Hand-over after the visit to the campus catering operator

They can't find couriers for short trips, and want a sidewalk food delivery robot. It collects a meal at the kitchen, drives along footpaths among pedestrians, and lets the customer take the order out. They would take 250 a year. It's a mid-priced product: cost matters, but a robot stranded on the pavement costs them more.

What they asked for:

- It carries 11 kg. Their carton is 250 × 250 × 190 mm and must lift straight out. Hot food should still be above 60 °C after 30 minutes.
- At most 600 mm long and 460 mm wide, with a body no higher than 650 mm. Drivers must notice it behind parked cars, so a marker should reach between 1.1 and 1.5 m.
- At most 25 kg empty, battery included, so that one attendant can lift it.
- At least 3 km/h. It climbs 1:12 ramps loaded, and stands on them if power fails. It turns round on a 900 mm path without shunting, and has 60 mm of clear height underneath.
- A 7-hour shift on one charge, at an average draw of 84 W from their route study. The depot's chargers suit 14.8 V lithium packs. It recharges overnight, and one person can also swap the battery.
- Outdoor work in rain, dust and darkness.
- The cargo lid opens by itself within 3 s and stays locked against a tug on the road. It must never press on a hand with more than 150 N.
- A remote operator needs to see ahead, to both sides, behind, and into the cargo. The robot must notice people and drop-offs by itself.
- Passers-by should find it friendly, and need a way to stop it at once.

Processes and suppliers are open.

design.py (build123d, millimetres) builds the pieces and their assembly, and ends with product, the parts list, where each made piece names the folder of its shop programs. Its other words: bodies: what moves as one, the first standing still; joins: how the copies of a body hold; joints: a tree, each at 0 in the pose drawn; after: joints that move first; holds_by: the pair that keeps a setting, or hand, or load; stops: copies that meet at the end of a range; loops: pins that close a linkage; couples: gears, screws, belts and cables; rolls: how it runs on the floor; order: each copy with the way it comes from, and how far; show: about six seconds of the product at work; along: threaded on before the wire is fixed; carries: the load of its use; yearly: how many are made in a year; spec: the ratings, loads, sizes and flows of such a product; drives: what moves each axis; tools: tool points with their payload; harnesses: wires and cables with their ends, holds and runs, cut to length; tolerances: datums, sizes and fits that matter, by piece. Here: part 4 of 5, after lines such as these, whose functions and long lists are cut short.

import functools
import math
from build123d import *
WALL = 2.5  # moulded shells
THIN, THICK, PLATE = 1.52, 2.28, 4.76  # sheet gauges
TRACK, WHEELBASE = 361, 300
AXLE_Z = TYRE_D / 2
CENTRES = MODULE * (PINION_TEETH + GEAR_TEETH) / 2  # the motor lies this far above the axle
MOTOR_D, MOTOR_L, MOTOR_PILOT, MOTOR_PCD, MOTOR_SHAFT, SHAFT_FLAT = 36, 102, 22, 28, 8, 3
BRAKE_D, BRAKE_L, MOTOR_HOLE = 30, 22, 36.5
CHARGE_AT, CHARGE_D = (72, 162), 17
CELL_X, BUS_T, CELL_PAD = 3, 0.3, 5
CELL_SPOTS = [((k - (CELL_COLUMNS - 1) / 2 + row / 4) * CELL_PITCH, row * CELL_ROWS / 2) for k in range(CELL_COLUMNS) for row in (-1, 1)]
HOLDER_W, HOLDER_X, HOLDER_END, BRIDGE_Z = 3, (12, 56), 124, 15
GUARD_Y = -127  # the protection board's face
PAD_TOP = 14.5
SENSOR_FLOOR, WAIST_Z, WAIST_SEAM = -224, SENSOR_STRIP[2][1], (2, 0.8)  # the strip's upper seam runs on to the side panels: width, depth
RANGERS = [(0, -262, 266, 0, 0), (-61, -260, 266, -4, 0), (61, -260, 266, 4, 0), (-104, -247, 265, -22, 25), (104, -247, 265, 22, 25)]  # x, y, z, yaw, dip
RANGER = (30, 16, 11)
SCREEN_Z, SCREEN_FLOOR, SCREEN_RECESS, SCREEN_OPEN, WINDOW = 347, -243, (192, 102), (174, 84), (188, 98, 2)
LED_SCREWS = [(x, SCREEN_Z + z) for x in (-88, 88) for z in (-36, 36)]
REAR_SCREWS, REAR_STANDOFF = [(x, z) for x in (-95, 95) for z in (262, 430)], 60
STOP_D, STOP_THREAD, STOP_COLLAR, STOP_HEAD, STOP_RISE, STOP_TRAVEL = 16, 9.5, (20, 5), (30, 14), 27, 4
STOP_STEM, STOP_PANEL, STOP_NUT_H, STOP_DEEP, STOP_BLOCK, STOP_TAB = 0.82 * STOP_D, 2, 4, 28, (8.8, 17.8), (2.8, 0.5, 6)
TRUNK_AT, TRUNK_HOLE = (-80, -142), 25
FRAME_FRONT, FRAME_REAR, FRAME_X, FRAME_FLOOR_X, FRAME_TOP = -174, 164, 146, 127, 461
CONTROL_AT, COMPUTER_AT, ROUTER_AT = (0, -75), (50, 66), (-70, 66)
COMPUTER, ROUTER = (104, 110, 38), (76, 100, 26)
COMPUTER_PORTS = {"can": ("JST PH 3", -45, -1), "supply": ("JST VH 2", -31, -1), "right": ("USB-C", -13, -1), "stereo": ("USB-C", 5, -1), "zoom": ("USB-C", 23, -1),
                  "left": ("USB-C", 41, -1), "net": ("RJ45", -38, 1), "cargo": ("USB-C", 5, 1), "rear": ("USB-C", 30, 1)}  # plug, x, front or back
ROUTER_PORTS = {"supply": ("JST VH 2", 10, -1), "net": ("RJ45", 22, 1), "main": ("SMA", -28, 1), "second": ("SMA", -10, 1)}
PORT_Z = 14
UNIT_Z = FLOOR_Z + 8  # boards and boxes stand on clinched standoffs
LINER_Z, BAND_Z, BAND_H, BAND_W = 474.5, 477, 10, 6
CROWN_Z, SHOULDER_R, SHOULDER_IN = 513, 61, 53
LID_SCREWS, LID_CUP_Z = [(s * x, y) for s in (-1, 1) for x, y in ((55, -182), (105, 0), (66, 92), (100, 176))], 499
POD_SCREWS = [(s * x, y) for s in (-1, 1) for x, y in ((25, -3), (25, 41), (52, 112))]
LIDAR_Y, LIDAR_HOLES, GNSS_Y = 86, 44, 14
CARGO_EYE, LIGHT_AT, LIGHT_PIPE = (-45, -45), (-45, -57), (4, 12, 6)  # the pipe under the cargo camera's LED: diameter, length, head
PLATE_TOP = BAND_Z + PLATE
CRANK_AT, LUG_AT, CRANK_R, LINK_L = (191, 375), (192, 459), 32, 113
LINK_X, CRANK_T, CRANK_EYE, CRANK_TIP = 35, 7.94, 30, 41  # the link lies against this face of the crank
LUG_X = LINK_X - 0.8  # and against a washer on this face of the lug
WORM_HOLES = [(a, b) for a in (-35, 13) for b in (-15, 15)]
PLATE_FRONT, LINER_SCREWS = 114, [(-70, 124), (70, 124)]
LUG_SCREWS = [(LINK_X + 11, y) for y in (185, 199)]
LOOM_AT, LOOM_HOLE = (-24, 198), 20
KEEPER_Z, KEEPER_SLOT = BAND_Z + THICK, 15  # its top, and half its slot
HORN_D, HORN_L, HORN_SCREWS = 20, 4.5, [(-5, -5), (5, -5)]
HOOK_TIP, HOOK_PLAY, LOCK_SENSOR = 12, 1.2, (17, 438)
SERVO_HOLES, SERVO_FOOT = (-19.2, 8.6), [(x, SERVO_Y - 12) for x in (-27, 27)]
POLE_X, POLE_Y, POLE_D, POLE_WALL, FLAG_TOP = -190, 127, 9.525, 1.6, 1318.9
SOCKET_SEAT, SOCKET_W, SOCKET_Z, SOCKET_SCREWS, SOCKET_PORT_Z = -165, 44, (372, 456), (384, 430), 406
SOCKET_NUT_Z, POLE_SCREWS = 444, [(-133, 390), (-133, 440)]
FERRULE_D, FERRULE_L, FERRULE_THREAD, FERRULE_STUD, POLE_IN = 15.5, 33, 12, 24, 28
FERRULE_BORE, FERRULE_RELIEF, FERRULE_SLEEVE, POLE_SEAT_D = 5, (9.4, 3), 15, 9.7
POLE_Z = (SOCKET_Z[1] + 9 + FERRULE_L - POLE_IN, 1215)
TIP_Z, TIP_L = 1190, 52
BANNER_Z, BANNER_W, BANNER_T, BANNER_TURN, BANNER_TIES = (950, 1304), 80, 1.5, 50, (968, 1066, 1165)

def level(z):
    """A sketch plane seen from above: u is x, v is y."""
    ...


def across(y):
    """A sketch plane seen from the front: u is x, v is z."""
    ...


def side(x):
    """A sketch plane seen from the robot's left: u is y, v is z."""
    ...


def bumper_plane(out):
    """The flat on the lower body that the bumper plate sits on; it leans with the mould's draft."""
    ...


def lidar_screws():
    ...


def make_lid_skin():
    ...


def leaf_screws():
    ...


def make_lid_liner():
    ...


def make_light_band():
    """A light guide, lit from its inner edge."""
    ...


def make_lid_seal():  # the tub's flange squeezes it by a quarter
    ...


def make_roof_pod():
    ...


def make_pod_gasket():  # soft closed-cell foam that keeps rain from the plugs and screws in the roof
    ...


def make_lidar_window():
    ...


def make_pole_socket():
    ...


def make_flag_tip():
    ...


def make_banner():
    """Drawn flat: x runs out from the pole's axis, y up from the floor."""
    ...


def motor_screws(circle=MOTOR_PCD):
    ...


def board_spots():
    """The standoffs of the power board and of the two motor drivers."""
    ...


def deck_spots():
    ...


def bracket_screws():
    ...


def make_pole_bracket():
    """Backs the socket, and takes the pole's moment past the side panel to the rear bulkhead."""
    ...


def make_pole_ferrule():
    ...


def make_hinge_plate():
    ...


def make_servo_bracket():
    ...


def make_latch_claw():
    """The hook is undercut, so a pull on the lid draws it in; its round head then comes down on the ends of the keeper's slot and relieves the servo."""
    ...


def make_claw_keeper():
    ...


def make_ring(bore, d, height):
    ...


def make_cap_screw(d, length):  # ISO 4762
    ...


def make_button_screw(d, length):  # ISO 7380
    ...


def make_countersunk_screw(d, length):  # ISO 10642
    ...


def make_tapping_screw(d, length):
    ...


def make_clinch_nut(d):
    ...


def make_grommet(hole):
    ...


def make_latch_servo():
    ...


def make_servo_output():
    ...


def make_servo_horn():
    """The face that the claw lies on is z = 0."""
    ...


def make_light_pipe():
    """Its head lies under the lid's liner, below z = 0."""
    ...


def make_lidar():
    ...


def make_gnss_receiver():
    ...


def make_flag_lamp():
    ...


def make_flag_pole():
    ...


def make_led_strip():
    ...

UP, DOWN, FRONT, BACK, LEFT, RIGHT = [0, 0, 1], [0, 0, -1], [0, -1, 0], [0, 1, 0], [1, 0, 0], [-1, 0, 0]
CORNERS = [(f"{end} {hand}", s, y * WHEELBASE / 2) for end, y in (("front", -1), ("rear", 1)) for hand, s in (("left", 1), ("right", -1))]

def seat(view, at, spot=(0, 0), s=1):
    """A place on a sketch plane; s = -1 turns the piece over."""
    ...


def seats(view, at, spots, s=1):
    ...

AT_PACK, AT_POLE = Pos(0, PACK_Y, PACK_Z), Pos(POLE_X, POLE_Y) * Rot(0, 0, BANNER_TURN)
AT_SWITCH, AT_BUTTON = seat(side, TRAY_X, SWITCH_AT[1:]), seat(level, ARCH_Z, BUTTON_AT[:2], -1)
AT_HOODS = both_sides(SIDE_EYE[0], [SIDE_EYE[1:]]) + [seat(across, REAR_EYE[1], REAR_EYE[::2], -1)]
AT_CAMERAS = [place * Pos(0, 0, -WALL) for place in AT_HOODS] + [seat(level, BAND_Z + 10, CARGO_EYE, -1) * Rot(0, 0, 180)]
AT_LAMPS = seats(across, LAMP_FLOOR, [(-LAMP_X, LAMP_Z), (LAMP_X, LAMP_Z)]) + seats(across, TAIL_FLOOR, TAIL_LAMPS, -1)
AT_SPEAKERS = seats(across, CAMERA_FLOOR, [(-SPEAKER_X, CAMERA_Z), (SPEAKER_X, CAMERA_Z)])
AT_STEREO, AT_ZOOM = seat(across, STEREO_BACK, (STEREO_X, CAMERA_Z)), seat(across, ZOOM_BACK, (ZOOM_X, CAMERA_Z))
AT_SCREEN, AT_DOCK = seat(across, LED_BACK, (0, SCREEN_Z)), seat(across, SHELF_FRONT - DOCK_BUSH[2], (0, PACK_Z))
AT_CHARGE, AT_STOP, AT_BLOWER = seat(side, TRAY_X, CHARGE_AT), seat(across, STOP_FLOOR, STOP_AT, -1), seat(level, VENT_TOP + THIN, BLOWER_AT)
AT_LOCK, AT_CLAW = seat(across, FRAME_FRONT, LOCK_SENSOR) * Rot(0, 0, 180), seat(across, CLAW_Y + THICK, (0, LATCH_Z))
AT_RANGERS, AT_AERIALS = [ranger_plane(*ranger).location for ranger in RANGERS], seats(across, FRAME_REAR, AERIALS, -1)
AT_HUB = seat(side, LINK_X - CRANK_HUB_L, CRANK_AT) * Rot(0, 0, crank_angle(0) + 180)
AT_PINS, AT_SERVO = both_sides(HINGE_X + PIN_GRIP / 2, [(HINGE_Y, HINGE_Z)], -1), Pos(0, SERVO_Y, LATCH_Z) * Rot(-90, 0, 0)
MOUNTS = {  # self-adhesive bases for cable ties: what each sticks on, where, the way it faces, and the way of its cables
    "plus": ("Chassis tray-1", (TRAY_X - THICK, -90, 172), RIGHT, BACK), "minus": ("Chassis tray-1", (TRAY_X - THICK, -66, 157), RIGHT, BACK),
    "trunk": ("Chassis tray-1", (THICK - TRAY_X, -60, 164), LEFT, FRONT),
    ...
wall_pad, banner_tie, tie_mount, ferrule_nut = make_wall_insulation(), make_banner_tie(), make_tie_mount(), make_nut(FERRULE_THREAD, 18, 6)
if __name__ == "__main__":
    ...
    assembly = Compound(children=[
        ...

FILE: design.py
        *[p * make_clinch_nut(4) for p in seats(level, LINER_Z - THICK, LUG_SCREWS, -1) + [seat(side, LUG_X - THICK, LUG_AT, -1)]],  # Lug nut
        seat(side, LUG_X, LUG_AT) * make_ring(4.3, 9, LINK_X - LUG_X),  # Lug washer-1
        Location() * make_lid_liner(),  # Lid liner-1
        seat(level, LINER_Z, LIGHT_AT) * make_light_pipe(),  # Light pipe-1
        Location() * make_hinge_plate(),  # Hinge plate-1
        *[p * make_button_screw(4, 16) for p in seats(level, PLATE_TOP, leaf_screws())],  # Leaf screw
        *[p * make_button_screw(4, 12) for p in seats(level, PLATE_TOP, LUG_SCREWS)],  # Plate screw
        *[p * make_clinch_nut(4) for p in seats(level, PLATE_TOP, LINER_SCREWS)],  # Plate nut
        *[p * make_button_screw(4, 10) for p in seats(level, LINER_Z, LINER_SCREWS, -1)],  # Liner screw
        Pos(*LOOM_AT, BAND_Z) * make_grommet(LOOM_HOLE),  # Lid grommet-1
        Location() * make_lid_seal(),  # Lid seal-1
        Location() * make_light_band(),  # Light band-1
        Location() * make_led_strip(),  # LED strip-1
        Location() * make_claw_keeper(),  # Claw keeper-1
        Location() * make_servo_bracket(),  # Servo bracket-1
        *[p * make_clinch_nut(3) for p in seats(level, KEEPER_Z + THIN, SERVO_FOOT)],  # Latch nut
        *[p * make_countersunk_screw(3, 10) for p in seats(level, LINER_Z, SERVO_FOOT, -1)],  # Latch screw
        AT_SERVO * make_latch_servo(),  # Latch servo-1
        AT_SERVO * make_servo_output(),  # Servo output-1
        *[AT_SERVO * Pos(x, 0, 2.5) * make_tapping_screw(2.2, 6.5) for x in SERVO_HOLES],  # Servo screw
        AT_CLAW * Pos(0, 0, THICK) * make_servo_horn(),  # Servo horn-1
        AT_CLAW * make_latch_claw(),  # Latch claw-1
        *[AT_CLAW * p * make_cap_screw(2, 5) for p in seats(level, 0, HORN_SCREWS, -1)],  # Horn screw
        AT_CLAW * seat(level, 0, s=-1) * make_cap_screw(2, 8),  # Claw screw-1
        Location() * make_lid_skin(),  # Lid skin-1
        *[p * make_tapping_screw(4.2, 13) for p in seats(level, LID_CUP_Z - WALL, LID_SCREWS, -1)],  # Lid screw
        Pos(0, LIDAR_Y, CROWN_Z) * make_lidar(),  # Lidar-1
        *[p * make_button_screw(3, 8) for p in seats(level, CROWN_Z - WALL, lidar_screws(), -1)],  # Lidar screw
        Pos(0, GNSS_Y, CROWN_Z) * make_gnss_receiver(),  # GNSS receiver-1
        Location() * make_pod_gasket(),  # Pod gasket-1
        Location() * make_roof_pod(),  # Roof pod-1
        Location() * make_lidar_window(),  # Lidar window-1
        *[p * make_tapping_screw(2.9, 9.5) for p in seats(level, CROWN_Z - WALL, POD_SCREWS, -1)],  # Pod screw
        Location() * make_pole_socket(),  # Pole socket-1
        Location() * make_pole_bracket(),  # Pole bracket-1
        *[p * make_button_screw(4, 8) for p in seats(across, FRAME_REAR - THIN, POLE_SCREWS)],  # Pole screw
        *[p * make_tapping_screw(4.2, 19) for p in seats(side, SOCKET_SEAT + WALL + PLATE, [(POLE_Y, z) for z in SOCKET_SCREWS])],  # Socket screw
        AT_POLE * Pos(0, 0, POLE_Z[0] + POLE_IN - FERRULE_L) * make_pole_ferrule(),  # Pole ferrule-1
        *[Pos(POLE_X, POLE_Y, z) * ferrule_nut for z in (SOCKET_Z[1], SOCKET_NUT_Z)],  # Ferrule nut
        Pos(POLE_X, POLE_Y, SOCKET_NUT_Z + 6) * make_ring(FERRULE_THREAD + 0.4, FERRULE_SLEEVE, SOCKET_Z[1] - SOCKET_NUT_Z - 6),  # Ferrule sleeve-1
        AT_POLE * Pos(0, 0, POLE_Z[0]) * make_flag_pole(),  # Flag pole-1
        AT_POLE * Pos(0, 0, TIP_Z) * make_flag_tip(),  # Flag tip-1
        AT_POLE * Pos(0, 0, TIP_Z) * make_flag_lamp(),  # Flag lamp-1
        AT_POLE * seat(across, BANNER_T / 2) * make_banner(),  # Banner-1
        *[AT_POLE * Pos(0, 0, z) * banner_tie for z in BANNER_TIES],  # Banner tie
        *[Plane(spot, x_dir=along, z_dir=facing).location * tie_mount for _, spot, facing, along in MOUNTS.values()],  # Tie mount
    ])


# ======== Parts list

BLACK, GLOSS, CHASSIS = "#1d1d21 plastic", "#17171b paint", "#141416 paint"


def made(material, finish, *names):
    return {name: {"folder": name.lower().replace(" ", "_"), "material": material, "finish": finish} for name in names}


def bought(title, *names, **words):
    return {name: {"bought": title, **words} for name in names}


def threads(spots, d, pitch, z0, z1, male=False):
    return [{"male": male, "d": d, "pitch": pitch, "from": [x, y, z0], "to": [x, y, z1]} for x, y in spots]


WHEEL_MOTOR = "brushless planetary gear motor 36 mm, 12 V, 60 W, 51:1, 135 rpm, 2.7 N m, Hall encoder, spring-applied brake of 0.04 N m on the rotor"
LID_MOTOR = "worm gear motor 58 x 40, 12 V, 14 W, 10 rpm, 3.5 N m, self-locking, Hall encoder, IP54"
STOP_BUTTON = "emergency stop button 16 mm, 30 mm head, twist release, 2 NC"
SERVO, SWITCH, BUTTON = "hobby servo micro 13 g, 5 V, metal gears, 0.18 N m", "rotary battery isolator switch 48 V 50 A, IP66", "sealed push button switch 12 mm, IP67"
COMPUTER_UNIT = "embedded GPU computer 12 V 25 W with heat sink and fan"
HEADLAMP, TAIL_LAMP = "LED bolt lamp M10, white, 9 to 30 V, 3 W", "LED bolt lamp M10, red, 9 to 30 V, 1 W"
PIECES = {
    **made("PC-ABS", GLOSS, "Lower body", "Fascia", "Rear shell", "Top rim", "Lid skin"),
    **made("PC", "#17171b plastic", "Roof pod"),  # dyed black but clear to infrared, and unpainted, so that the lidar sees through its ears and back
    **made("ASA", "#f1f1f3 plastic", "Left panel", "Right panel"),
    **made("ASA", BLACK, "Lid liner", "Nose", "Wheel disc"),
    "Battery hatch": {"folder": "nose", "material": "ASA", "finish": BLACK},
    **made("PA12", GLOSS, "Bumper plate", "Camera strip", "Sensor strip", "Face bezel", "Camera hood", "Nose plug", "Pole socket"),
    **made("PA12", "#f2560f paint", "Flag tip"),
    **made("PA6-GF30", BLACK, "Rim"),
    **made("PC-ABS V0", "dark grey plastic", "Battery shell", "Cell holder"),
    **made("ABS", BLACK, "Battery key"),
    **made("PVC", BLACK, "Drain tube"),
    **made("ABS", "light grey plastic", "Cargo tub"),
    **made("PC", "clear", "Face window"),
    **made("acrylic", "#22b4f0 plastic", "Light band"),
    **made("acrylic", "#0c0c10 plastic", "Lidar window"),
    **made("PP", "#4a2fa8 plastic", "Banner"),
    **made("rubber NR", "black rubber", "Tyre"),
    **made("rubber NBR", "black rubber", "Case gasket"),  # flat gaskets are drawn as thick as they are cut; their screws squeeze them by a fifth
    **made("rubber EPDM", "black rubber", "Hatch gasket", "Deck gasket", "Door gasket", "Cell pad"),
    **made("foam", "dark grey foam", "Tyre core", "Vent filter", "Pod gasket"),
    **made("foam", "dark grey foam", "Lid seal", "Floor insulation", "Wall insulation"),  # the seal is soft polyurethane, 3 kPa at a quarter's squeeze
    **made("aluminium 5052-H32", CHASSIS, "Chassis tray", "Front plate", "Rear plate", "Fuse door", "Axle stay", "Bay cover"),
    **made("aluminium 5052-H32", "aluminium", "Battery rail", "Body frame", "Face bracket", "Pole bracket", "Hinge plate", "Lid lug", "Lid link", "Motor bracket",
           "Servo bracket", "Claw keeper", "Blower plate"),
    **made("aluminium 6061-T6", "black anodised", "Gear case", "Bearing housing", "Hub insert", "Hinge leaf", "Hinge bracket"),
    **made("aluminium 6061-T6", "aluminium", "Frame gusset", "Bearing spacer"),
    **made("alloy steel 42CrMo4", "blackened steel", "Pole ferrule"),
    **made("stainless steel 303", "stainless steel", "Stub axle", "Hinge pin", "Crank hub", "Striker pin"),
    **made("stainless steel 304", "stainless steel", "Latch claw"),
    **made("alloy steel 42CrMo4", "steel", "Pinion", "Axle gear"),
    **made("mild steel S235", "zinc steel", "Crank"),
    **made("steel DC01", "steel", "Series plate", "Terminal plate", "Bridge plate"),  # the strip comes nickel plated from the mill
    **made("FR4", "green", "Power board", "Motor driver", "Control board"),
    **bought(WHEEL_MOTOR, "Wheel motor", finish="steel", grams=470, threads=threads([(x, y - CENTRES) for x, y in motor_screws()], 3, 0.5, 0, -7)),
    **bought(WHEEL_MOTOR, "Motor shaft", finish="steel", grams=15),
    **bought(LID_MOTOR, "Lid motor", finish="zinc steel", grams=405, threads=threads(WORM_HOLES, 4, 0.7, 0, -7)),
    **bought(LID_MOTOR, "Lid motor shaft", finish="steel", grams=10),
    **bought(SERVO, "Latch servo", finish="black plastic", grams=12),
    **bought(SERVO, "Servo output", finish="brass", grams=1, threads=threads([(0, 0)], 2, 0.4, 13.7, 8.7)),
    **bought(SWITCH, "Main switch", finish="black plastic", grams=55, threads=threads([(0, -9), (0, 9)], 5, 0.8, -4, -11, True)),
    **bought(SWITCH, "Switch knob", finish="black plastic", grams=6),
    **bought(BUTTON, "Lid button", finish="black plastic", grams=5, threads=threads([(0, 0)], 12, 0.75, 0, -12, True)),
    **bought(BUTTON, "Button plunger", finish="black plastic", grams=1),
    **bought(STOP_BUTTON, "Stop button", material="PA6", finish="black plastic", grams=5, threads=threads([(0, 0)], STOP_D, 1, -STOP_THREAD, -0.5, True)),
    **bought(STOP_BUTTON, "Stop head", material="PA6", finish="red plastic", grams=6),
    **bought(STOP_BUTTON, "Stop nut", material="PA6", finish="grey plastic", grams=1.5, threads=threads([(0, 0)], STOP_D, 1, 0.1 - STOP_PANEL - STOP_NUT_H, -STOP_PANEL)),
    **bought(STOP_BUTTON, "Stop contacts", material="PA6", finish="grey plastic", grams=5),
    **bought("round servo horn 20 mm, 20-tooth spline, tapped M2", "Servo horn", material="aluminium 6061-T6", finish="aluminium", threads=threads(HORN_SCREWS, 2, 0.4, 0, 2.3)),
    **bought("charging socket for a 17 mm panel hole, 2 female contacts, 10 A, IP68 with its screw cap", "Charge socket", finish="black plastic", grams=12,
             threads=threads([(0, 0)], CHARGE_D, 1, 0, -10, True)),
    **bought("thin panel nut M17x1, hexagon 21, 3 thick, brass", "Charge nut", material="brass C360", finish="nickel", threads=threads([(0, 0)], CHARGE_D, 1, 0, 3)),
    **bought("radial blower fan 50 x 50 x 20, 5 V 1 W, 10 m3/h", "Blower", finish="black plastic", grams=30),
    **bought("self-adhesive ePTFE breather membrane 24 x 11, IP67", "Breather", finish="dark grey plastic", grams=0.1),
    **bought("pultruded glass-fibre tube 9.5 x 6.3, 745 long", "Flag pole", material="glass fibre", finish="black plastic", grams=58),
    **bought(COMPUTER_UNIT, "Computer", finish="black anodised", grams=520),
    **bought(COMPUTER_UNIT, "Computer fan", finish="black plastic", grams=25),
    **bought(HEADLAMP, "Headlamp", finish="black anodised", grams=8, threads=threads([(0, 0)], 10, 1, 0, -12, True)),
    **bought(HEADLAMP, "Headlamp lens", finish="#e8e09a plastic", grams=1),
    **bought(TAIL_LAMP, "Tail lamp", finish="black anodised", grams=8, threads=threads([(0, 0)], 10, 1, 0, -12, True)),
    **bought(TAIL_LAMP, "Tail lamp lens", finish="#c01818 plastic", grams=1),
    **bought("LTE and Wi-Fi router 12 V 6 W", "Router", finish="aluminium", grams=250),
    **bought("self-adhesive LTE blade antenna with lead", "Aerial", finish="black plastic", grams=22),
    **bought("RGB LED matrix 64 x 32, 3 mm pitch, HUB75, 5 V 7 W", "LED panel", finish="#34343a plastic", grams=170,
             threads=threads([(x, z - SCREEN_Z) for x, z in LED_SCREWS], 3, 0.5, 0, 6)),
    **bought("stereo depth camera 90 x 25 x 25, USB lead, 2 W", "Stereo camera", finish="black plastic", grams=72, threads=threads([(-22.5, 0), (22.5, 0)], 3, 0.5, 0, 5)),
    **bought("camera module with long-range lens, USB lead, 1 W", "Zoom camera", finish="black plastic", grams=35, threads=threads([(-10, -10), (10, 10)], 3, 0.5, 0, 6)),
    **bought("wide-angle board camera 30 x 30 with a white LED beside the lens, USB, 0.8 W", "Board camera", finish="black plastic", grams=12),
    **bought("clear light pipe for an LED, 4 x 12 with a 6 mm head", "Light pipe", material="PC", finish="clear", grams=0.2),
    **bought("time-of-flight range sensor, I2C, 5 V 0.35 W", "Range sensor", finish="black plastic", grams=6),
    **bought("scanning lidar 56 mm, 12 m, 5 V 1.8 W", "Lidar", finish="black plastic", grams=110, threads=threads([(x, y - LIDAR_Y) for x, y in lidar_screws()], 3, 0.5, 0, 7)),
    **bought("GNSS receiver with patch antenna, 5 V 0.3 W", "GNSS receiver", finish="grey plastic", grams=25),
    **bought("waterproof speaker 28 mm, 8 ohm 1 W", "Speaker", finish="black plastic", grams=6),
    **bought("inductive proximity sensor, 5 V, 4 mm range", "Limit sensor", finish="yellow plastic", grams=5),
    **bought("LED beacon tube 18 mm with strobe, 9 to 30 V, 1.5 W", "Flag lamp", finish="clear", material="PC", grams=18),
    **bought("self-adhesive addressable LED strip 8 mm, 5 V 3 W", "LED strip", finish="white plastic", grams=30, flexible=True),
    **bought("battery protection board (BMS) 4S 30 A with balancing, thermistor and XT60 socket", "Protection board", finish="green plastic", grams=32),
    **bought("XT60 panel plug for blind mating, with a floating flange", "Dock plug", finish="yellow plastic", grams=8),
    **bought("rubber grommet for an 8 mm hole, 8 x 5, 3 mm panel", "Dock bush", material="rubber", finish="black rubber"),
    **bought("axial subminiature fuse 2.4 x 7, 1 A, sleeved", "Sense fuse", finish="green plastic", grams=0.3),
    **bought("lithium-ion cell 18650, 3.7 V 3.3 Ah, in a steel can", "Cell", material="steel DC01", finish="nickel", grams=48),
    **bought("BEARING 6001", "Bearing outer ring", "Bearing inner ring"),  # ordered as 6001-2RS C3: sealed, with clearance to spare for the inner ring's press fit
    **bought("rotary shaft seal 17 x 30 x 7, type AS, nbr", "Shaft seal", material="rubber NBR", finish="black rubber"),
    **bought("bore circlip DIN 472 28 x 1.2, groove 29.4 x 1.3", "Bore circlip", material="spring steel", finish="blackened steel", flexible=True),
    **bought("shaft circlip DIN 471 10 x 1, groove 9.6 x 1.1", "Shaft circlip", material="spring steel", finish="blackened steel", flexible=True),
    **bought("tolerance ring 20 x 6, a split band that slips at 8 N m", "Tolerance ring", material="spring steel", finish="stainless steel", grams=1,
             flexible=True),  # spares the worm when the lid is pushed
    **bought("round-ended key 3 x 3 x 16 to DIN 6885", "Key", material="steel C45", finish="steel"),
    **bought("flanged plastic bush 5 x 7 x 5", "Bracket bush", "Leaf bush", "Link bush", material="acetal (POM)", finish="dark grey plastic"),
    **bought("wrapped plain bush 12 x 14 x 6, PTFE lined", "Pinion bush", material="phosphor bronze", finish="bronze"),
    **bought("shoulder screw 5 x 6, M4, 12.9", "Shoulder screw", "Dock screw", material="alloy steel 42CrMo4", finish="blackened steel", threads=threads([(0, 0)], 4, 0.7, 0, -8, True)),
    **bought("shoulder screw 8 x 12, M6, 12.9", "Stop screw", material="alloy steel 42CrMo4", finish="blackened steel", threads=threads([(0, 0)], 6, 1, 0, -11, True)),
    **bought("brass hexagon spacer 60 long, tapped M4 at both ends", "Rear pillar", material="brass C360", finish="brass",
             threads=threads([(0, 0)], 4, 0.7, 0, 10) + threads([(0, 0)], 4, 0.7, REAR_STANDOFF, REAR_STANDOFF - 10)),
    **bought("thin panel nut M10x1, hexagon 14, 3 thick, brass", "Lamp nut", material="brass C360", finish="nickel", threads=threads([(0, 0)], 10, 1, 0, 3)),
    **bought("thin panel nut M12x0.75, hexagon 14, 2 thick, brass", "Button nut", material="brass C360", finish="nickel", threads=threads([(0, 0)], 12, 0.75, 0, 2)),
    **bought("rubber grommet for a 25 mm hole, 2.5 mm panel", "Trunk grommet", material="rubber", finish="black rubber"),
    **bought("rubber grommet for a 20 mm hole, 2.5 mm panel", "Lid grommet", material="rubber", finish="black rubber"),
    **bought("cable tie 2.5 x 100", "Banner tie", material="PA6", finish="black plastic", flexible=True),
    **bought("spacer sleeve 15 x 12.4 x 6", "Ferrule sleeve", material="stainless steel 304", finish="stainless steel"),  # the nuts clamp this, not the nylon
    **bought("self-adhesive cable tie mount 13 x 13", "Tie mount", material="PA6", finish="white plastic"),
    **bought("ORING 30x2", "Plug ring"),
    **bought("ORING 37x1.5", "Case ring"),
    **bought("DIN6799 4", "Pin clip"),
    **bought("ISO2338 3x10", "Dowel"),
    **bought("CLINCH M3", "Blower nut", "Latch nut", "Sensor nut"),
    **bought("CLINCH M4", "Tray nut", "Dock nut", "Rail nut", "Frame nut", "Face nut", "Foot nut", "Lug nut", "Plate nut"),
    **bought("CLINCH M5", "Case nut", "Deck nut", "End nut"),
    **bought("STANDOFF M3x8", "Tray standoff", "Frame standoff"),
    # Set, shoulder and machine screws that have no lock nut are ordered with a nylon locking patch to DIN 267-28
    **bought("ISO4026 M4x6", "Crank set screw"),
    **bought("ISO4762 M2x5", "Horn screw"),
    **bought("ISO4762 M2x8", "Claw screw"),
    **bought("ISO4762 M3x8", "Motor screw"),
    **bought("ISO4762 M5x25", "Corner screw"),
    **bought("ISO4762 M5x40", "Case screw", finish="blackened steel"),
    **bought("ISO7380 M3x6", "Board screw", "Unit screw", "Screen screw", "Cover screw"),
    **bought("ISO7380 M3x8", "Lidar screw"),
    **bought("ISO7380 M3x12", "Zoom screw"),
    **bought("ISO7380 M3x16", "Stereo screw", "Sensor screw"),
    **bought("ISO7380 M3x25", "Blower screw"),
    **bought("ISO7380 M4x8", "Rail screw", "Face screw", "Bulkhead screw", "Rear screw", "Top screw", "Gearbox screw", finish="blackened steel"),
    **bought("ISO7380 M4x10", "Switch screw", "Door screw", "Bracket screw", "Gusset screw", "Liner screw"),
    **bought("ISO7380 M4x8", "Pole screw"),
    **bought("ISO7380 M4x12", "Plate screw"),
    **bought("ISO7380 M4x16", "Bumper screw", "Leaf screw", finish="blackened steel"),
    **bought("ISO7380 M5x10", "Nose screw", "Hatch screw", "Body screw", "Stay screw"),
    **bought("ISO10642 M3x10", "Latch screw"),
    **bought("TAPPING 2.2x6.5", "Servo screw"),
    **bought("TAPPING 2.2x9.5", "Bezel screw", finish="blackened steel"),
    **bought("TAPPING 2.2x13", "Camera screw"),
    **bought("TAPPING 2.9x9.5", "Strip screw", "Pack screw", "Pod screw", "Vent screw", finish="blackened steel"),
    **bought("TAPPING 4.2x13", "Fascia screw", "Panel screw", "Lid screw"),
    **bought("TAPPING 4.2x19", "Socket screw"),
    **bought("ISO7089 M4", "Lug washer", "Striker washer"),
    **bought("ISO7089 M8", "Wheel washer"),
    **bought("ISO7040 M8", "Wheel nut"),
    **bought("ISO10511 M4", "Bumper nut", "Striker nut"),
    **bought("ISO4032 M5", "Terminal nut"),
    **bought("ISO4035 M12", "Ferrule nut", finish="blackened steel"),
}


# ======== Bodies, joins and the order of assembly


def copies(k=0, **counts):
    """Names of copies, given as Side_plate=2; k picks a later set of as many."""
    return [f"{name.replace('_', ' ')}-{k * count + n + 1}" for name, count in counts.items() for n in range(count)]


def joined(how, host, names):
    return [[name, host, how] for name in names]


def put(names, way=None, travel=30, **words):
    return {"put": [names] if isinstance(names, str) else names, **({"from": list(way), "travel": travel} if way else {}), **words}


def group(name, *steps):
    return {"group": name, "steps": list(steps)}


def outward(place, s=1):
    return list(Plane(place).z_dir * s)


def wheel_drive(k, corner, s):
    out, inside = [s, 0, 0], [-s, 0, 0]
    bearings = [copies(2 * k + n, Bearing_outer_ring=1, Bearing_inner_ring=1) for n in (0, 1)]
    return [
        # The oiled axle stands on its wheel shoulder, and a sleeve presses each bearing home by its inner ring alone
        group(f"{corner} axle", put(copies(k, Stub_axle=1)), put(bearings[1], inside, 55), put(copies(k, Bearing_spacer=1), inside, 50), put(bearings[0], inside, 35)),
        # The axle with its bearings slides into the greased seat, and lies between the housing's shoulder and the circlip
        group(f"{corner} hub", put(copies(k, Bearing_housing=1)), put(copies(k, Pinion_bush=1), inside),
              put(f"@{corner} axle", out, 70), put(copies(k, Bore_circlip=1), out, 40), put(copies(k, Shaft_seal=1), out, 40),
              put(copies(k, Key=1), path=[[0, 0, 2.5], [-30 * s, 0, 0]]), put(copies(k, Axle_gear=1), inside), put(copies(k, Shaft_circlip=1), inside)),
        group(f"{corner} motor", put(copies(k, Gear_case=1)), put(copies(k, Case_ring=1), inside), put(copies(k, Wheel_motor=1, Motor_shaft=1), inside),
              put(copies(k, Motor_screw=4), out), put(copies(k, Pinion=1), out), put(copies(k, Dowel=2), out), put(copies(k, Case_gasket=1), out)),
        put(f"@{corner} motor", out, MOTOR_L + 5), put(f"@{corner} hub", out), put(copies(k, Axle_stay=1), out, 70), put(copies(k, Case_screw=4), out, 45),
        put(copies(k, Stay_screw=2), out)]


def wheel(k, corner, s):
    out = [s, 0, 0]
    return [group(f"{corner} tyre", put(copies(k, Tyre=1)), put(copies(k, Tyre_core=1), out, 45)),
            group(f"{corner} wheel", put(copies(k, Hub_insert=1)), put(copies(k, Rim=1), out), put(f"@{corner} tyre", out, 45)),
            put(f"@{corner} wheel", out, 45), put(copies(k, Wheel_washer=1), out), put(copies(k, Wheel_nut=1), out), put(copies(k, Wheel_disc=1), out)]


def hooded_camera(k):
    out, inside = outward(AT_HOODS[k]), outward(AT_HOODS[k], -1)
    return [put(copies(k, Camera_hood=1), out), put(copies(k, Board_camera=1), inside), put(copies(k, Camera_screw=2), inside)]


def stuck_on(host):
    return [put(f"Tie mount-{n}", facing, 14) for n, (on, _, facing, _) in enumerate(MOUNTS.values(), 1) if on == host]


def bushed(name, bush_name):
    return [group(f"{name.lower()} {n}", put(f"{name}-{n}"), put(f"{bush_name}-{n}", [s, 0, 0], 8), put(f"{bush_name}-{n + 2}", [-s, 0, 0], 8)) for n, s in ((1, 1), (2, -1))]


BODIES = {
    "chassis": ["Chassis tray-1"],
    **{f"{corner} wheel": copies(k, Stub_axle=1, Axle_gear=1, Key=1, Shaft_circlip=1, Bearing_inner_ring=2, Bearing_spacer=1, Hub_insert=1, Rim=1, Tyre=1, Tyre_core=1,
                                 Wheel_disc=1, Wheel_washer=1, Wheel_nut=1)
       for k, (corner, _, _) in enumerate(CORNERS)},
    **{f"{corner} pinion": copies(k, Motor_shaft=1, Pinion=1) for k, (corner, _, _) in enumerate(CORNERS)},
    "lid": copies(Lid_liner=1, Lid_skin=1, Lid_screw=8, Light_band=1, LED_strip=1, Lid_seal=1, Lid_grommet=1, Hinge_plate=1, Plate_screw=2, Leaf_screw=4, Hinge_leaf=2, Leaf_bush=4,
                  Plate_nut=2, Liner_screw=2, Claw_keeper=1, Lid_lug=1, Lug_nut=3, Lug_washer=1, Light_pipe=1,
                  Servo_bracket=1, Latch_nut=2, Latch_screw=2, Latch_servo=1, Servo_screw=2, Lidar=1, Lidar_screw=4, GNSS_receiver=1, Roof_pod=1, Lidar_window=1,
                  Pod_gasket=1, Pod_screw=len(POD_SCREWS))
    + copies(3, Board_camera=1, Camera_screw=2) + ["Shoulder screw-2"] + [step["put"][0] for step in stuck_on("Lid liner-1") + stuck_on("Hinge plate-1")],
    "claw": copies(Servo_output=1, Servo_horn=1, Latch_claw=1, Horn_screw=2, Claw_screw=1),
    "crank": copies(Lid_motor_shaft=1, Crank=1, Crank_hub=1, Tolerance_ring=1, Crank_set_screw=1, Shoulder_screw=1),
    "link": copies(Lid_link=1, Link_bush=2),
    "knob": ["Switch knob-1"],
    "stop head": ["Stop head-1"],
}
CELLS = copies(Cell=2 * len(CELL_SPOTS))
JOINS = [
    *joined("weld", "Chassis tray-1", copies(Front_plate=1, Rear_plate=1)),
    *joined("press", "Chassis tray-1", copies(Case_nut=24, Tray_nut=4, Deck_nut=6, Tray_standoff=len(board_spots()))),
    *joined("press", "Front plate-1", copies(End_nut=2)), *joined("press", "Rear plate-1", copies(1, End_nut=2)),
    *joined("press", "Blower plate-1", copies(Blower_nut=2)),
    *joined("press", "Battery rail-1", copies(Rail_nut=4, Dock_nut=2)),
    *joined("press", "Body frame-1", copies(Frame_nut=4, Frame_standoff=len(deck_spots())) + ["Sensor nut-3"]),
    *joined("press", "Face bracket-1", copies(Face_nut=4)),
    *joined("press", "Motor bracket-1", copies(Foot_nut=3, Sensor_nut=2)),
    *joined("press", "Tolerance ring-1", copies(Crank=1, Crank_hub=1)),
    *joined("press", "Hinge plate-1", copies(Plate_nut=2)),
    *joined("press", "Lid lug-1", copies(Lug_nut=3)),
    *joined("press", "Servo bracket-1", copies(Latch_nut=2)),
    *joined("press", "Lid link-1", copies(Link_bush=2)),
    *[[f"Plug ring-{n}", host, "press"] for n in (1, 2) for host in ("Nose-1", f"Nose plug-{n}")],
    *[[f"{name} bush-{n + 1}", f"Hinge {name.lower()}-{n % 2 + 1}", "press"] for name in ("Bracket", "Leaf") for n in range(4)],
    *[join for k in range(4) for how, host, names in (
        ("press", "Gear case", copies(k, Dowel=2)), ("press", "Bearing housing", copies(k, Shaft_seal=1, Pinion_bush=1)),
        ("glue", "Motor shaft", copies(k, Pinion=1)), ("overmould", "Hub insert", copies(k, Rim=1)), ("press", "Stub axle", copies(k, Bearing_inner_ring=2)),
        ("glue", "Rim", copies(k, Tyre=1)), ("snap", "Rim", copies(k, Wheel_disc=1))) for join in joined(how, f"{host}-{k + 1}", names)],
    # Spot welds
    *joined("weld", "Series plate-1", CELLS[:24]), *joined("weld", "Series plate-2", CELLS[24:]),
    *joined("weld", "Terminal plate-1", CELLS[:12]), *joined("weld", "Terminal plate-2", CELLS[24:36]), *joined("weld", "Bridge plate-1", CELLS[12:24] + CELLS[36:]),
    *joined("solder", "Protection board-1", copies(Series_plate=2, Terminal_plate=2)),
    *joined("glue", "Cargo tub-1", copies(Top_rim=1, Floor_insulation=1, Wall_insulation=4)),
    *joined("glue", "Top rim-1", copies(Drain_tube=4)),
    *joined("glue", "Front plate-1", copies(Breather=2)),
    *joined("glue", "Lower body-1", copies(Vent_filter=2, Deck_gasket=1)),
    *joined("glue", "Body frame-1", copies(Aerial=2)),
    *joined("glue", "Fascia-1", copies(Speaker=2)),
    *joined("glue", "Sensor strip-1", copies(Range_sensor=5)),
    *joined("glue", "Lid liner-1", copies(Lid_seal=1, Light_band=1, Light_pipe=1)),
    *joined("glue", "Flag pole-1", copies(Pole_ferrule=1, Flag_tip=1)),
    *joined("tie", "Flag pole-1", copies(Banner_tie=3)),
    ["LED strip-1", "Light band-1", "glue"], ["GNSS receiver-1", "Lid skin-1", "glue"], ["Lidar window-1", "Roof pod-1", "glue"], ["Flag lamp-1", "Flag tip-1", "glue"],
    ["Cell pad-1", "Terminal plate-1", "glue"], ["Hatch gasket-1", "Rear plate-1", "glue"], ["Door gasket-1", "Fuse door-1", "glue"],
    ["Battery key-1", "Battery shell-2", "glue"], ["Sense fuse-1", "Bridge plate-1", "solder"],
    *[[f"Tie mount-{n}", host, "glue"] for n, (host, *_) in enumerate(MOUNTS.values(), 1)],
]
ORDER = [
    put("Chassis tray-1"),
    *[put(copies(k, Case_nut=6), [-s, 0, 0], 5) for k, (_, s, _) in enumerate(CORNERS)], put(copies(Tray_nut=4), RIGHT, 5),
    put(copies(Deck_nut=6, Tray_standoff=len(board_spots())), DOWN, 10),
    group("front end", put("Front plate-1"), put(copies(End_nut=2), BACK, 5)), group("rear end", put("Rear plate-1"), put(copies(1, End_nut=2), FRONT, 5)),
    put("@front end", FRONT), put("@rear end", BACK), put(copies(Breather=2), BACK, 5),
    *[step for k, (corner, s, _) in enumerate(CORNERS) for step in wheel_drive(k, corner, s)],
    put(copies(Power_board=1, Motor_driver=2), UP, 100), put(copies(Board_screw=len(board_spots())), UP),
    group("dock", put("Dock plug-1"), put(copies(Dock_bush=2), FRONT, 10)),
    group("rail", put("Battery rail-1"), put(copies(Rail_nut=2), RIGHT, 5), put(copies(1, Rail_nut=2), LEFT, 5), put(copies(Dock_nut=2), BACK, 5),
          put("@dock", FRONT), put(copies(Dock_screw=2), FRONT)),
    put("@rail", UP, 60), put(copies(Rail_screw=2), LEFT), put(copies(1, Rail_screw=2), RIGHT),
    *stuck_on("Chassis tray-1"), put(copies(Main_switch=1, Switch_knob=1), LEFT), put(copies(Switch_screw=2), LEFT), put(copies(Terminal_nut=2), RIGHT, 10),
    put("Charge socket-1", LEFT), put("Charge nut-1", RIGHT, 16),
    group("door", put("Fuse door-1"), put("Door gasket-1", RIGHT)), put("@door", LEFT), put(copies(Door_screw=2), LEFT),

    group("lower body", put("Lower body-1"), put("Bumper plate-1", FRONT), put(copies(Bumper_screw=2), bumper_plane(0).z_dir), put(copies(Bumper_nut=2), -bumper_plane(0).z_dir),
          put("Trunk grommet-1", UP), put(copies(Lid_button=1, Button_plunger=1), DOWN), put("Button nut-1", UP), put("Deck gasket-1", DOWN),
          put(copies(Vent_filter=2), UP)),
    put("@lower body", UP),
    group("crank", put("Crank hub-1"), put("Tolerance ring-1", in_place="opened"), put("Crank-1", LEFT)),

    group("lid drive", put("Motor bracket-1"), put(copies(Foot_nut=3), BACK, 5), put(copies(Sensor_nut=2), RIGHT, 5), put(copies(Lid_motor=1, Lid_motor_shaft=1), RIGHT),
          put(copies(Gearbox_screw=4), LEFT), put("@crank", LEFT), put("Crank set screw-1", Plane(AT_HUB).x_dir, 10), put(copies(Limit_sensor=2), LEFT),
          put(copies(Sensor_screw=2), LEFT)),
    *bushed("Hinge bracket", "Bracket bush"),
    group("frame", put("Body frame-1"), put(copies(Frame_nut=4, Frame_standoff=len(deck_spots())), DOWN, 10), put("@lid drive", BACK), put(copies(Rear_pillar=4, Aerial=2), BACK),
          put(copies(Bulkhead_screw=7), FRONT), put("@hinge bracket 1", BACK), put("@hinge bracket 2", BACK), put(copies(Bracket_screw=len(bracket_screws())), FRONT),
          put("Striker washer-1", FRONT), put("Striker pin-1", FRONT), put("Striker nut-1", BACK), put("Sensor nut-3", BACK, 5), put("Limit sensor-3", FRONT),
          put("Sensor screw-3", FRONT), put(copies(Frame_gusset=2), BACK, 10), put(copies(1, Frame_gusset=2), FRONT, 10), put(copies(Gusset_screw=4), FRONT),
          put(copies(1, Gusset_screw=4), BACK), *stuck_on("Body frame-1")),
    put("@frame", UP, 60), put(copies(Body_screw=2, Corner_screw=4), UP),
    group("blower", put("Blower plate-1"), put(copies(Blower_nut=2), DOWN, 5), put("Blower-1", UP), put(copies(Blower_screw=2), UP)),
    put("@blower", UP), put(copies(Vent_screw=2), UP),
    put(copies(Control_board=1, Router=1), UP, 270), put(copies(Computer=1, Computer_fan=1), UP, 270), put(copies(Unit_screw=len(deck_spots())), UP),

    group("screen", put("Face bracket-1"), put(copies(Face_nut=4), FRONT, 5), put("LED panel-1", FRONT), put(copies(Screen_screw=4), BACK)),
    group("sensors", put("Sensor strip-1"), *[put(copies(k, Range_sensor=1), outward(place, -1), 8) for k, place in enumerate(AT_RANGERS)]),
    group("face", put("Fascia-1"), put(copies(Stereo_camera=1, Zoom_camera=1, Speaker=2, Face_window=1), FRONT, 55), put(copies(Stereo_screw=2, Zoom_screw=2), BACK),
          put(copies(Camera_strip=1, Face_bezel=1), FRONT, 55), put("@sensors", FRONT, 55), put(copies(Strip_screw=13, Bezel_screw=4), FRONT, 60),
          *[put(copies(k, Headlamp=1, Headlamp_lens=1), FRONT, 55) for k in (0, 1)], put(copies(Lamp_nut=2), BACK), put("@screen", BACK, 60), put(copies(Fascia_screw=4), BACK)),
    put("@face", FRONT), put(copies(Face_screw=4), BACK),
    group("left side", put("Left panel-1"), *hooded_camera(0)),
    group("flag", put("Flag pole-1"), put("Pole ferrule-1", DOWN), put("Ferrule nut-1", DOWN), put("Flag tip-1", UP), put("Flag lamp-1", UP),
          put("Banner-1", Plane(AT_POLE).x_dir), put(copies(Banner_tie=3), in_place="tied")),
    group("socket", put("Pole socket-1"), put("Ferrule nut-2", LEFT, 40), put("Ferrule sleeve-1", UP)),
    group("right side", put("Right panel-1"), *hooded_camera(1), put("@socket", RIGHT), put("Pole bracket-1", LEFT), put(copies(Socket_screw=2), LEFT)),
    put("@left side", LEFT), put(copies(Panel_screw=5), RIGHT), put("@right side", RIGHT), put(copies(1, Panel_screw=5), LEFT),
    put(copies(Pole_screw=2), FRONT), put("@flag", UP),

    group("tub", put("Top rim-1"), put("Cargo tub-1", UP, 230), put("Floor insulation-1", DOWN), put(copies(Drain_tube=4), DOWN),
          *[put(copies(k, Wall_insulation=1), way) for k, way in enumerate((FRONT, LEFT, BACK, RIGHT))]),
    put("@tub", UP, 265), put(copies(Top_screw=4), UP), put("Bay cover-1", UP), put(copies(Cover_screw=4), UP),
    *bushed("Hinge leaf", "Leaf bush"),
    group("link", put("Lid link-1"), put(copies(Link_bush=2), RIGHT, 8)),
    group("lug", put("Lid lug-1"), put(copies(Lug_nut=2), DOWN, 5), put("Lug nut-3", RIGHT, 5), put("Lug washer-1", LEFT), put("@link", LEFT), put("Shoulder screw-2", LEFT)),
    group("claw", put("Servo horn-1"), put("Latch claw-1", BACK), put(copies(Horn_screw=2), BACK)),
    group("latch", put("Servo bracket-1"), put(copies(Latch_nut=2), UP, 5), put(copies(Latch_servo=1, Servo_output=1), BACK), put(copies(Servo_screw=2), BACK),
          put("@claw", BACK), put("Claw screw-1", BACK)),
    group("roof", put("Lid skin-1"), put(copies(Lidar=1, GNSS_receiver=1), UP), put(copies(Lidar_screw=4), DOWN), put("Pod gasket-1", UP, 55), put("Roof pod-1", UP, 55),
          put(copies(Pod_screw=len(POD_SCREWS)), DOWN), put("Lidar window-1", FRONT, 115)),
    group("hinge plate", put("Hinge plate-1"), put(copies(Plate_nut=2), UP, 5), *stuck_on("Hinge plate-1")),
    group("lid", put("Lid liner-1"), put(copies(Lid_grommet=1, Claw_keeper=1, Light_band=1), UP), put("@hinge plate", UP), put(copies(Liner_screw=2), DOWN),
          put("@hinge leaf 1", DOWN), put("@hinge leaf 2", DOWN), put("@lug", DOWN),
          put(copies(Leaf_screw=4, Plate_screw=2), UP), *stuck_on("Lid liner-1"), put("LED strip-1", UP), put("@latch", UP, 50), put(copies(Latch_screw=2), DOWN),
          put("Board camera-4", UP), put(copies(3, Camera_screw=2), UP), put("Light pipe-1", DOWN),
          put("@roof", UP), put(copies(Lid_screw=8), DOWN, 40), put("Lid seal-1", DOWN)),
    put("@lid", path=[[0, -7, 0], [0, 0, 150]]), put("Hinge pin-1", LEFT), put("Hinge pin-2", RIGHT), put(copies(Pin_clip=2), DOWN, 10),
    put("Stop screw-1", LEFT), put("Stop screw-2", RIGHT), put("Shoulder screw-1", LEFT),
    group("back", put("Rear shell-1"), *hooded_camera(2), *[put(copies(k, Tail_lamp=1, Tail_lamp_lens=1), BACK) for k in (0, 1)], put(copies(1, Lamp_nut=2), FRONT),
          put(copies(Stop_button=1, Stop_head=1), BACK, 45), put("Stop nut-1", FRONT, 40), put("Stop contacts-1", FRONT, 40)),
    put("@back", BACK, 60), put(copies(Rear_screw=4), BACK),

    put("Nose-1", FRONT), put(copies(Nose_screw=2), FRONT, 80),
    *[step for n in (1, 2) for step in (group(f"plug {n}", put(f"Nose plug-{n}"), put(f"Plug ring-{n}", BACK)), put(f"@plug {n}", FRONT, 70))],
    *[group(f"cells {k + 1}", put(copies(k, Cell_holder=2)), put(copies(k, Cell=len(CELL_SPOTS)), [s, 0, 0], 70), put(copies(k, Series_plate=1), [s, 0, 0]),
            put(copies(k, Terminal_plate=1), [-s, 0, 0])) for k, s in enumerate((1, -1))],
    group("cell block", put("@cells 1"), put(copies(Bridge_plate=1, Cell_pad=1), RIGHT), put("@cells 2", RIGHT), put("Sense fuse-1", UP),
          put("Protection board-1", FRONT)),
    group("battery", put("Battery shell-1"), put("@cell block", UP), put("Battery shell-2", UP), put(copies(Pack_screw=2), UP), put(copies(1, Pack_screw=2), DOWN),
          put("Battery key-1", UP)),
    put("Hatch gasket-1", BACK, 70), put("@battery", BACK, 265), put("Battery hatch-1", BACK, 70), put(copies(Hatch_screw=2), BACK, 80),
    *[step for k, (corner, s, _) in enumerate(CORNERS) for step in wheel(k, corner, s)],
]


# ======== Wiring
# Rails
#   VM     14.8 V, 12 A peak: VBAT through the relay, which the stop button and the watchdog each drop; a 7.5 A fuse for each motor driver
#          (each driver holds its draw to 6 A; a winding takes 4.8 A at rated torque and 7.2 A for seconds at peak); the brakes let go only while VM is there
#   VBODY  14.8 V, 4 A, 7.5 A fuse: control board; lid motor behind 2.5 A and the stop button's second contact; lamps and flag as VLAMP behind 1.5 A
#   +12V   5 A, power board: computer, router, relay coil, gate drivers
#   +5V    5 A, control board: LED face and speakers; light band, lidar, GNSS and latch servo behind 2 A; sensors, lid encoder and blower behind 1 A
# Loads
#   wheel motors, their Hall sensors and brakes: motor drivers J2 to J5, by the motor leads; the drivers take orders over CAN, by the driver feeds
#   lid motor and its encoder, two limit sensors, lid button: control board J6, by the rear bay harness; lock sensor: J11; blower: J12
#   stop button and tail lamps: control board J7, by the rear bay and rear shell harnesses
#   range sensors: control board J4, each on its own channel of an I2C switch
#   latch servo, lidar, GNSS, light band: control board J9, by the lid feed and the lid loom, which also carry the cargo camera's USB
#   other cameras: the computer's USB ports; the computer's fan runs from the computer

CUT_LENGTHS = {  # free lengths from each end or hold to the next
    "front left motor": [105], "front left Hall sensors": [70], "front right motor": [105], "front right Hall sensors": [105], "rear left motor": [105],
    "rear left Hall sensors": [105], "rear right motor": [105], "rear right Hall sensors": [70], "Front driver feed": [51], "Rear driver feed": [70],
    "Battery plus": [148, 106], "Power inlet": [135, 76, 58], "Charge lead": [100], "Balance wire": [61, 68], "Trunk": [90, 120, 120, 80, 110, 110, 110, 75], "Computer link": [80],
    "Blower": [115], "Network": [130], "Main aerial lead": [95, 125], "Second aerial lead": [95, 125], "Face data": [110, 100], "Face supply": [145, 90],
    "Lamps and speakers": [125, 85, 120, 80, 110, 145, 85, 120, 80], "Range sensors": [115, 75, 25, 80, 80, 115, 115], "Lock sensor": [125, 135, 30], "Stereo camera": [185, 130, 115, 85],
    "Zoom camera": [145, 115, 110, 105], "Left camera": [85, 150, 135], "Right camera": [330, 120], "Flag feed": [145, 150, 205], "Flag lamp": [820],
    "Rear bay": [165, 160, 34, 115, 80, 125, 55, 100, 55, 95, 75], "Rear shell": [75, 85, 75, 115, 86], "Rear camera": [315], "Lid feed": [125, 135, 165],
    "Lid loom": [21, 265, 105, 100, 55, 110, 95, 90, 145, 145],
}


def at(place, *point):
    return list((place * Pos(*point)).position)


def end(on, by, place, point, out, row=LEFT, **words):
    """A plug or lead on a piece, from the piece's own coordinates."""
    turn = Location((0, 0, 0), place.orientation)
    return {"on": on, "by": by, "at": at(place, *point), "out": at(turn, *out), "row": at(turn, *row), **words}


def header(board, ref, **words):
    return {"board": board, "ref": ref, **words}


def port(unit, name):
    size, spot, ports = {"Computer": (COMPUTER, COMPUTER_AT, COMPUTER_PORTS), "Router": (ROUTER, ROUTER_AT, ROUTER_PORTS)}[unit]
    by, x, s = ports[name]
    return end(f"{unit}-1", by, Pos(*spot, UNIT_Z), (x, s * size[1] / 2, PORT_Z), (0, s, 0), keyed="by label")


def camera_plug(k):
    return end(f"Board camera-{k + 1}", "JST GH 4", AT_CAMERAS[k], (0, -6, -7.4), FRONT)


def lamp_lead(k):
    return end(("Headlamp-1", "Headlamp-2", "Tail lamp-1", "Tail lamp-2")[k], "lead", AT_LAMPS[k], (0, 0, -12), DOWN)


def ties(**bundles):
    """Cable ties on the mounts of these names, round bundles so thick."""
    return {name: {"tie": f"Tie mount-{list(MOUNTS).index(name) + 1}", "at": list(Vector(MOUNTS[name][1]) + Vector(MOUNTS[name][2]) * (4.3 + d / 2)), "along": MOUNTS[name][3]}
            for name, d in bundles.items()}


def fork(spot, along):
    return {"at": spot, "along": along}


def tape(on, spot, along):
    return {"by": "tape", "on": on, "at": spot, "along": along}


def wires(a, b, size, amps, nets, first=1, other=1):
    """Wires side by side, from pin first of a and pin other of b onward."""
    def colour(k, net):
        return "black" if net == "GND" else "red" if net[0] in "+V" or "BAT" in net else ("yellow", "green", "blue", "white", "orange")[(first + k) % 5]

    return [[net, f"{a}.{first + k}", f"{b}.{other + k}", f"{size} {colour(k, net)}", amps] for k, net in enumerate(nets.split())]


def usb(a, b, first=1, other=1):
    cores = [[net, str(first + k), str(other + k), colour, 0.4] for k, (net, colour) in enumerate((("VBUS", "red"), ("D-", "white"), ("D+", "green"), ("GND", "black")))]
    return {"kind": "USB flex cable", "d": 3, "from": a, "to": b, "cores": cores}


def harness(name, after, ends, runs, holds=None, **conductors):
    lengths = iter(CUT_LENGTHS[name])

    def measured(way):
        return [item for stop in way[:-1] for item in ([stop, next(lengths)] if isinstance(stop, str) else [stop])] + way[-1:]

    runs = [{**run, "via": measured(run["via"])} if isinstance(run, dict) else measured(run) for run in runs]
    return {"name": name, "after": after, "ends": ends, "holds": holds or {}, "runs": runs, **conductors}


def motor_leads(k):
    """The rear driver is the front one turned half round."""
    (corner, s, y), motor, driver = CORNERS[k], f"Wheel motor-{k + 1}", f"Motor driver-{k // 2 + 1}"
    place, s = Rot(0, 0, 180 * (y > 0)), s * (1 - 2 * (y > 0))
    name, phases, halls, hall_way = ("A", "J2", "J4", [(30, -116, 116), (52, -114, 119)]) if s > 0 else ("B", "J3", "J5", [(-28, -104, 121), (-52, -66, 120)])
    root = BRAKE_D / 2 - WHEELBASE / 2
    return [
        harness(f"{corner} motor", "Board screw-1", {"motor": end(motor, "lead", place, (s * 12, root, AXLE_Z + CENTRES), BACK),
                                                     "driver": header(driver, phases, keyed="by its length")},
                [["motor", at(place, s * 22, -104, 110), at(place, s * 46, -94, 114), at(place, s * 68, -88, 122), "driver"]],
                wires=wires("driver", "motor", "AWG18 silicone", 4.8, f"{name}_U {name}_V {name}_W")),
        harness(f"{corner} Hall sensors", "Board screw-1", {"motor": end(motor, "lead", place, (s * 22, root, AXLE_Z + CENTRES), BACK),
                                                            "driver": header(driver, halls, keyed="by its length")},
                [["motor", *(at(place, *point) for point in hall_way), "driver"]],
                wires=wires("driver", "motor", "AWG26", 0.02, f"+5V GND {name}_H1 {name}_H2 {name}_H3") + wires("driver", "motor", "AWG26", 0.25, f"VBRAKE {name}_BRAKE_N", 6, 6))]


POWER, CONTROL, HERE = "Power board-1", "Control board-1", Location()
REAR_PLUG, FLAG_PLUG, FLAG_NETS = [112, 205, 304], [POLE_X, POLE_Y, 412], "VLAMP FLAG_N STROBE_N"
LID_PLUG, LID_NETS = [-40, 174, 268], {"lidar": "+5V_LID GND LIDAR_RX LIDAR_TX", "gnss": "+5V_LID GND GNSS_RX GNSS_TX", "band": "+5V_LID GND BAND", "servo": "+5V_LID GND LATCH"}
HARNESSES = [
    *[lead for k in range(4) for lead in motor_leads(k)],
    *[harness(f"{name} driver feed", "Board screw-1", {"power": header(POWER, ref, keyed="either fits"), "driver": header(f"Motor driver-{n}", "J1")}, [["power", *way, "driver"]],
              wires=wires("power", "driver", "AWG16 silicone", 6, f"VM_{name[0]}>VM GND") + wires("power", "driver", "AWG22", 0.2, "+12V CANH CANL", 3, 3))
      for name, n, ref, way in (("Front", 1, "J2", [[10, -46, 121]]), ("Rear", 2, "J3", [[10, 36, 121]]))],
    harness("Battery plus", "Switch screw-1", {"dock": end("Dock plug-1", "solder", AT_DOCK, (-3.6, 0, 9), UP),
                                               "switch": end("Main switch-1", "ring M5", AT_SWITCH, (0, 9, -4), RIGHT, DOWN)},
            [["dock", [10, -118, 158], [80, -120, 170], "plus", "switch"]], ties(plus=4.6), wires=wires("dock", "switch", "AWG12 silicone", 19, "BAT")),
    harness("Power inlet", "Switch screw-1", {"dock": end("Dock plug-1", "solder", AT_DOCK, (3.6, 0, 9), UP),
                                              "switch": end("Main switch-1", "ring M5", AT_SWITCH, (0, -9, -4), RIGHT, DOWN),
                                              "power": header(POWER, "J1")},
            [["dock", [20, -106, 151], [80, -100, 155], "minus", [90, -32, 150], "power"], ["power", [92, -10, 144], "switch"]], ties(minus=4.6),
            wires=wires("power", "dock", "AWG12 silicone", 19, "GND") + wires("power", "switch", "AWG12 silicone", 19, "BAT_SW", 2)),
    harness("Charge lead", "Charge nut-1", {"socket": end("Charge socket-1", "solder", AT_CHARGE, (0, 0, -16), DOWN, pitch=6), "power": header(POWER, "J6")},
            [["socket", [84, 70, 142], [80, 58, 119], [58, 46, 121], "power"]], wires=wires("power", "socket", "AWG16 silicone", 8, "VCHARGE GND")),
    harness("Balance wire", "Protection board-1", {"fuse": end("Sense fuse-1", "solder", AT_PACK, (0, 0, BRIDGE_Z + 2 * BUS_T), FRONT),
                                                   "board": end("Protection board-1", "solder", AT_PACK, (0, GUARD_Y, BRIDGE_Z + 1), BACK)},
            [{"via": ["fuse", "pad", "board"], "cover": "sleeve"}], {"pad": tape("Cell pad-1", at(AT_PACK, 0, -60, PAD_TOP + 1.5), FRONT)},
            wires=wires("fuse", "board", "AWG24", 0.1, "CELL2")),
    harness("Trunk", "Unit screw-1", {"power": header(POWER, "J4", after="Terminal nut-1"), "twelve": header(POWER, "J5", after="Terminal nut-1"),
                                      "control": header(CONTROL, "J1", fitted_in_place=True),
                                      "computer": port("Computer", "supply"), "router": port("Router", "supply")},
            [["power", [-88, -20, 145], "trunk"], ["twelve", [-90, 8, 150], "trunk"], {"via": ["trunk", [-92, -115, 160], [*TRUNK_AT, 186], "deck"], "cover": "braid"},
             ["deck", [-78, -120, 234], "control"], ["deck", [-98, -125, 226], "right", [-90, -18, 208], [-64, -10, 210], "router"],
             ["right", [-92, -24, 200], "feed", [8, -16, 206], "computer"]],
            {**ties(trunk=8, right=5, feed=3.5), "deck": fork([*TRUNK_AT, 204], UP)},
            wires=wires("power", "control", "AWG18 silicone", 4, "VBODY GND") + wires("power", "control", "AWG22", 0.05, "CANH CANL RUN LEVEL", 3, 3)
            + wires("twelve", "computer", "AWG20", 2.5, "+12V GND") + wires("twelve", "router", "AWG20", 0.6, "+12V GND", 3)),
    harness("Computer link", "Unit screw-1", {"control": header(CONTROL, "J8", keyed="by its length"), "computer": port("Computer", "can")},
            [{"via": ["control", [-10, -42, 220], [4, -15, 214], "computer"], "cover": "twisted"}], wires=wires("control", "computer", "AWG26", 0.05, "CANH CANL GND")),
    harness("Blower", "Unit screw-1", {"control": header(CONTROL, "J12"), "blower": end("Blower-1", "lead", AT_BLOWER, (3, -20, 5), FRONT)},
            [["control", [100, -46, 226], [142, -22, 217], "blower"]], wires=wires("control", "blower", "AWG26", 0.2, "+5V_AUX GND")),
    harness("Network", "Unit screw-1", {"computer": port("Computer", "net"), "router": port("Router", "net")}, [["computer", [-18, 188, 208], "router"]],
            cables=[{"kind": "Cat6", "d": 3.8, "from": "computer", "to": "router"}]),
    *[harness(f"{name.title()} aerial lead", "Unit screw-1", {"router": port("Router", name), "aerial": end(f"Aerial-{k + 1}", "lead", AT_AERIALS[k], (0, -28, 3.5), FRONT)},
              [["router", *way, "aerial"]], ties(**{name: 2}), cables=[{"kind": "coax", "d": 1.8, "from": "router", "to": "aerial"}])
      for k, (name, way) in enumerate((("main", [[-104, 165, 218], "main"]), ("second", [[-78, 165, 218], "second", [-86, 176, 330]])))],

    harness("Face data", "Face screw-1", {"control": header(CONTROL, "J2", exit=FRONT), "panel": end("LED panel-1", "IDC 16", AT_SCREEN, (0, 0, 0), DOWN, exit=DOWN)},
            [["control", [0, -158, 216], [0, -177, 240], "wall", [0, -200, 312], "panel"]], {"wall": {**tape("Body frame-1", [0, FRAME_FRONT - 1, 266], UP), "row": LEFT}},
            cables=[{"kind": "ribbon 16-way", "from": "control", "to": "panel"}]),
    harness("Face supply", "Face screw-1", {"control": header(CONTROL, "J3"), "panel": end("LED panel-1", "JST VH 2", AT_SCREEN, (-66, 0, 0), DOWN)},
            [["control", [-32, -140, 228], [-34, -180, 232], "screen", [-62, -195, 340], "panel"]], ties(screen=3.5), wires=wires("control", "panel", "AWG20", 1.5, "+5V GND")),
    harness("Lamps and speakers", "Face screw-1",
            {"control": header(CONTROL, "J5", fitted_in_place=True, keyed="by its length"), **{f"lamp{k}": lamp_lead(k) for k in (0, 1)},
             **{f"speaker{k}": end(f"Speaker-{k + 1}", "solder", AT_SPEAKERS[k], (0, 0, -4), DOWN) for k in (0, 1)}},
            [["control", [62, -135, 222], [92, -178, 230], "lamps1", [112, -188, 315], "lamp1"], ["lamps1", "sound1", [126, -182, 420], "speaker1"],
             ["control", [54, -132, 220], [36, -160, 202], "across", [-60, -166, 208], [-92, -179, 226], "lamps0", [-112, -188, 315], "lamp0"],
             ["lamps0", "sound0", [-126, -182, 420], "speaker0"]],
            ties(lamps0=3, lamps1=3, across=3, sound0=2, sound1=2),
            wires=[wire for k in (0, 1) for wire in wires("control", f"lamp{k}", "AWG24", 0.2, "VLAMP HEAD_N", 4 * k + 1)
                   + wires("control", f"speaker{k}", "AWG26", 0.3, "SPK_P SPK_N", 4 * k + 3)]),
    harness("Range sensors", "Range sensor-5",
            {"control": header(CONTROL, "J4", after="Face screw-1"),
             **{f"sensor{k}": end(f"Range sensor-{k + 1}", "JST GH 4", place, (0, 0, -RANGER[2]), DOWN, keyed="by its length") for k, place in enumerate(AT_RANGERS)}},
            [["control", [30, -130, 222], [22, -174, 226], "range"], ["range", [12, -194, 282], "split"], ["split", "sensor0"],
             *[["split", [s * 22, -239, 265], [s * 52, -234, 266], f"sensor{k}"] for k, s in ((1, -1), (2, 1))],
             *[["split", [s * 25, -233, 258], [s * 68, -229, 260], [s * 91, -228, 273], f"sensor{k}"] for k, s in ((3, -1), (4, 1))]],
            {"range": {**ties(range=5)["range"], "after": "Face screw-1"}, "split": fork([0, SENSOR_FLOOR, 266], FRONT)},
            wires=[wire for k in range(len(RANGERS)) for wire in wires("control", f"sensor{k}", "AWG28", 0.07, f"+5V_AUX GND SDA{k} SCL{k}", 4 * k + 1)]),
    harness("Lock sensor", "Unit screw-1", {"control": header(CONTROL, "J11", keyed="by its length"), "sensor": end("Limit sensor-3", "lead", AT_LOCK, (0, 12, 5), BACK)},
            [["control", [-21, -140, 226], [-20, -178, 234], "lock", "wall", "sensor"]], {**ties(lock=2.5), "wall": tape("Body frame-1", [LOCK_SENSOR[0], FRAME_FRONT - 1.6, 398], UP)},
            wires=wires("control", "sensor", "AWG26", 0.02, "+5V_AUX GND LOCKED")),
    harness("Stereo camera", "Face screw-1", {"computer": port("Computer", "stereo"),
                                              "camera": end("Stereo camera-1", "lead", AT_STEREO, (-36, 0, 0), DOWN, BACK)},
            [["computer", [42, -45, 222], [44, -115, 216], [28, -144, 200], "under", [-45, -152, 208], [-68, -177, 228], "stereo", "stereo_top", [-77, -182, 410], "camera"]],
            ties(under=3, stereo=3, stereo_top=3), cables=[usb("computer", "camera")]),
    harness("Zoom camera", "Face screw-1", {"computer": port("Computer", "zoom"), "camera": end("Zoom camera-1", "lead", AT_ZOOM, (0, 0, 0), DOWN)},
            [["computer", [73, -45, 218], [73, -108, 212], "ahead", [74, -176, 218], "zoom", "zoom_top", [70, -181, 418], [45, -180, 436], "camera"]],
            ties(ahead=3, zoom=3, zoom_top=3), cables=[usb("computer", "camera")]),
    harness("Left camera", "Panel screw-6", {"computer": port("Computer", "left"), "camera": camera_plug(0)},
            [["computer", [98, -40, 204], "aside", [124, -120, 218], [152, -129, 246], "wall", "camera"]],
            {**ties(aside=3), "wall": tape("Left panel-1", [168.5, -129, 296], UP)}, cables=[usb("computer", "camera")]),
    harness("Right camera", "Panel screw-6", {"computer": port("Computer", "right"), "camera": camera_plug(1)},
            [["computer", [22, -55, 224], [-60, -68, 228], [-140, -110, 234], "wall", "camera"]], {"wall": tape("Right panel-1", [-168, -129, 310], UP)},
            cables=[usb("computer", "camera")]),
    harness("Flag feed", "Pole screw-1", {"control": header(CONTROL, "J10", fitted_in_place=True, keyed="by its length"),
                                          "jack": {"by": "jack", "at": FLAG_PLUG, "out": DOWN, "row": LEFT, "mates": "Flag lamp.jack"}},
            [["control", [-80, -34, 222], [-120, -10, 216], "flag", [-121, 88, 216], [-150, 112, 240], "wall", [-156, 116, 362], [-152, 119, 394],
              [-170, POLE_Y, SOCKET_PORT_Z], [POLE_X + 2, POLE_Y + 13, 400], [POLE_X, POLE_Y + 8, 381], "jack"]],
            {**ties(flag=2.5), "wall": tape("Right panel-1", [-169, 116, 282], UP)}, wires=wires("control", "jack", "AWG26", 0.1, FLAG_NETS)),
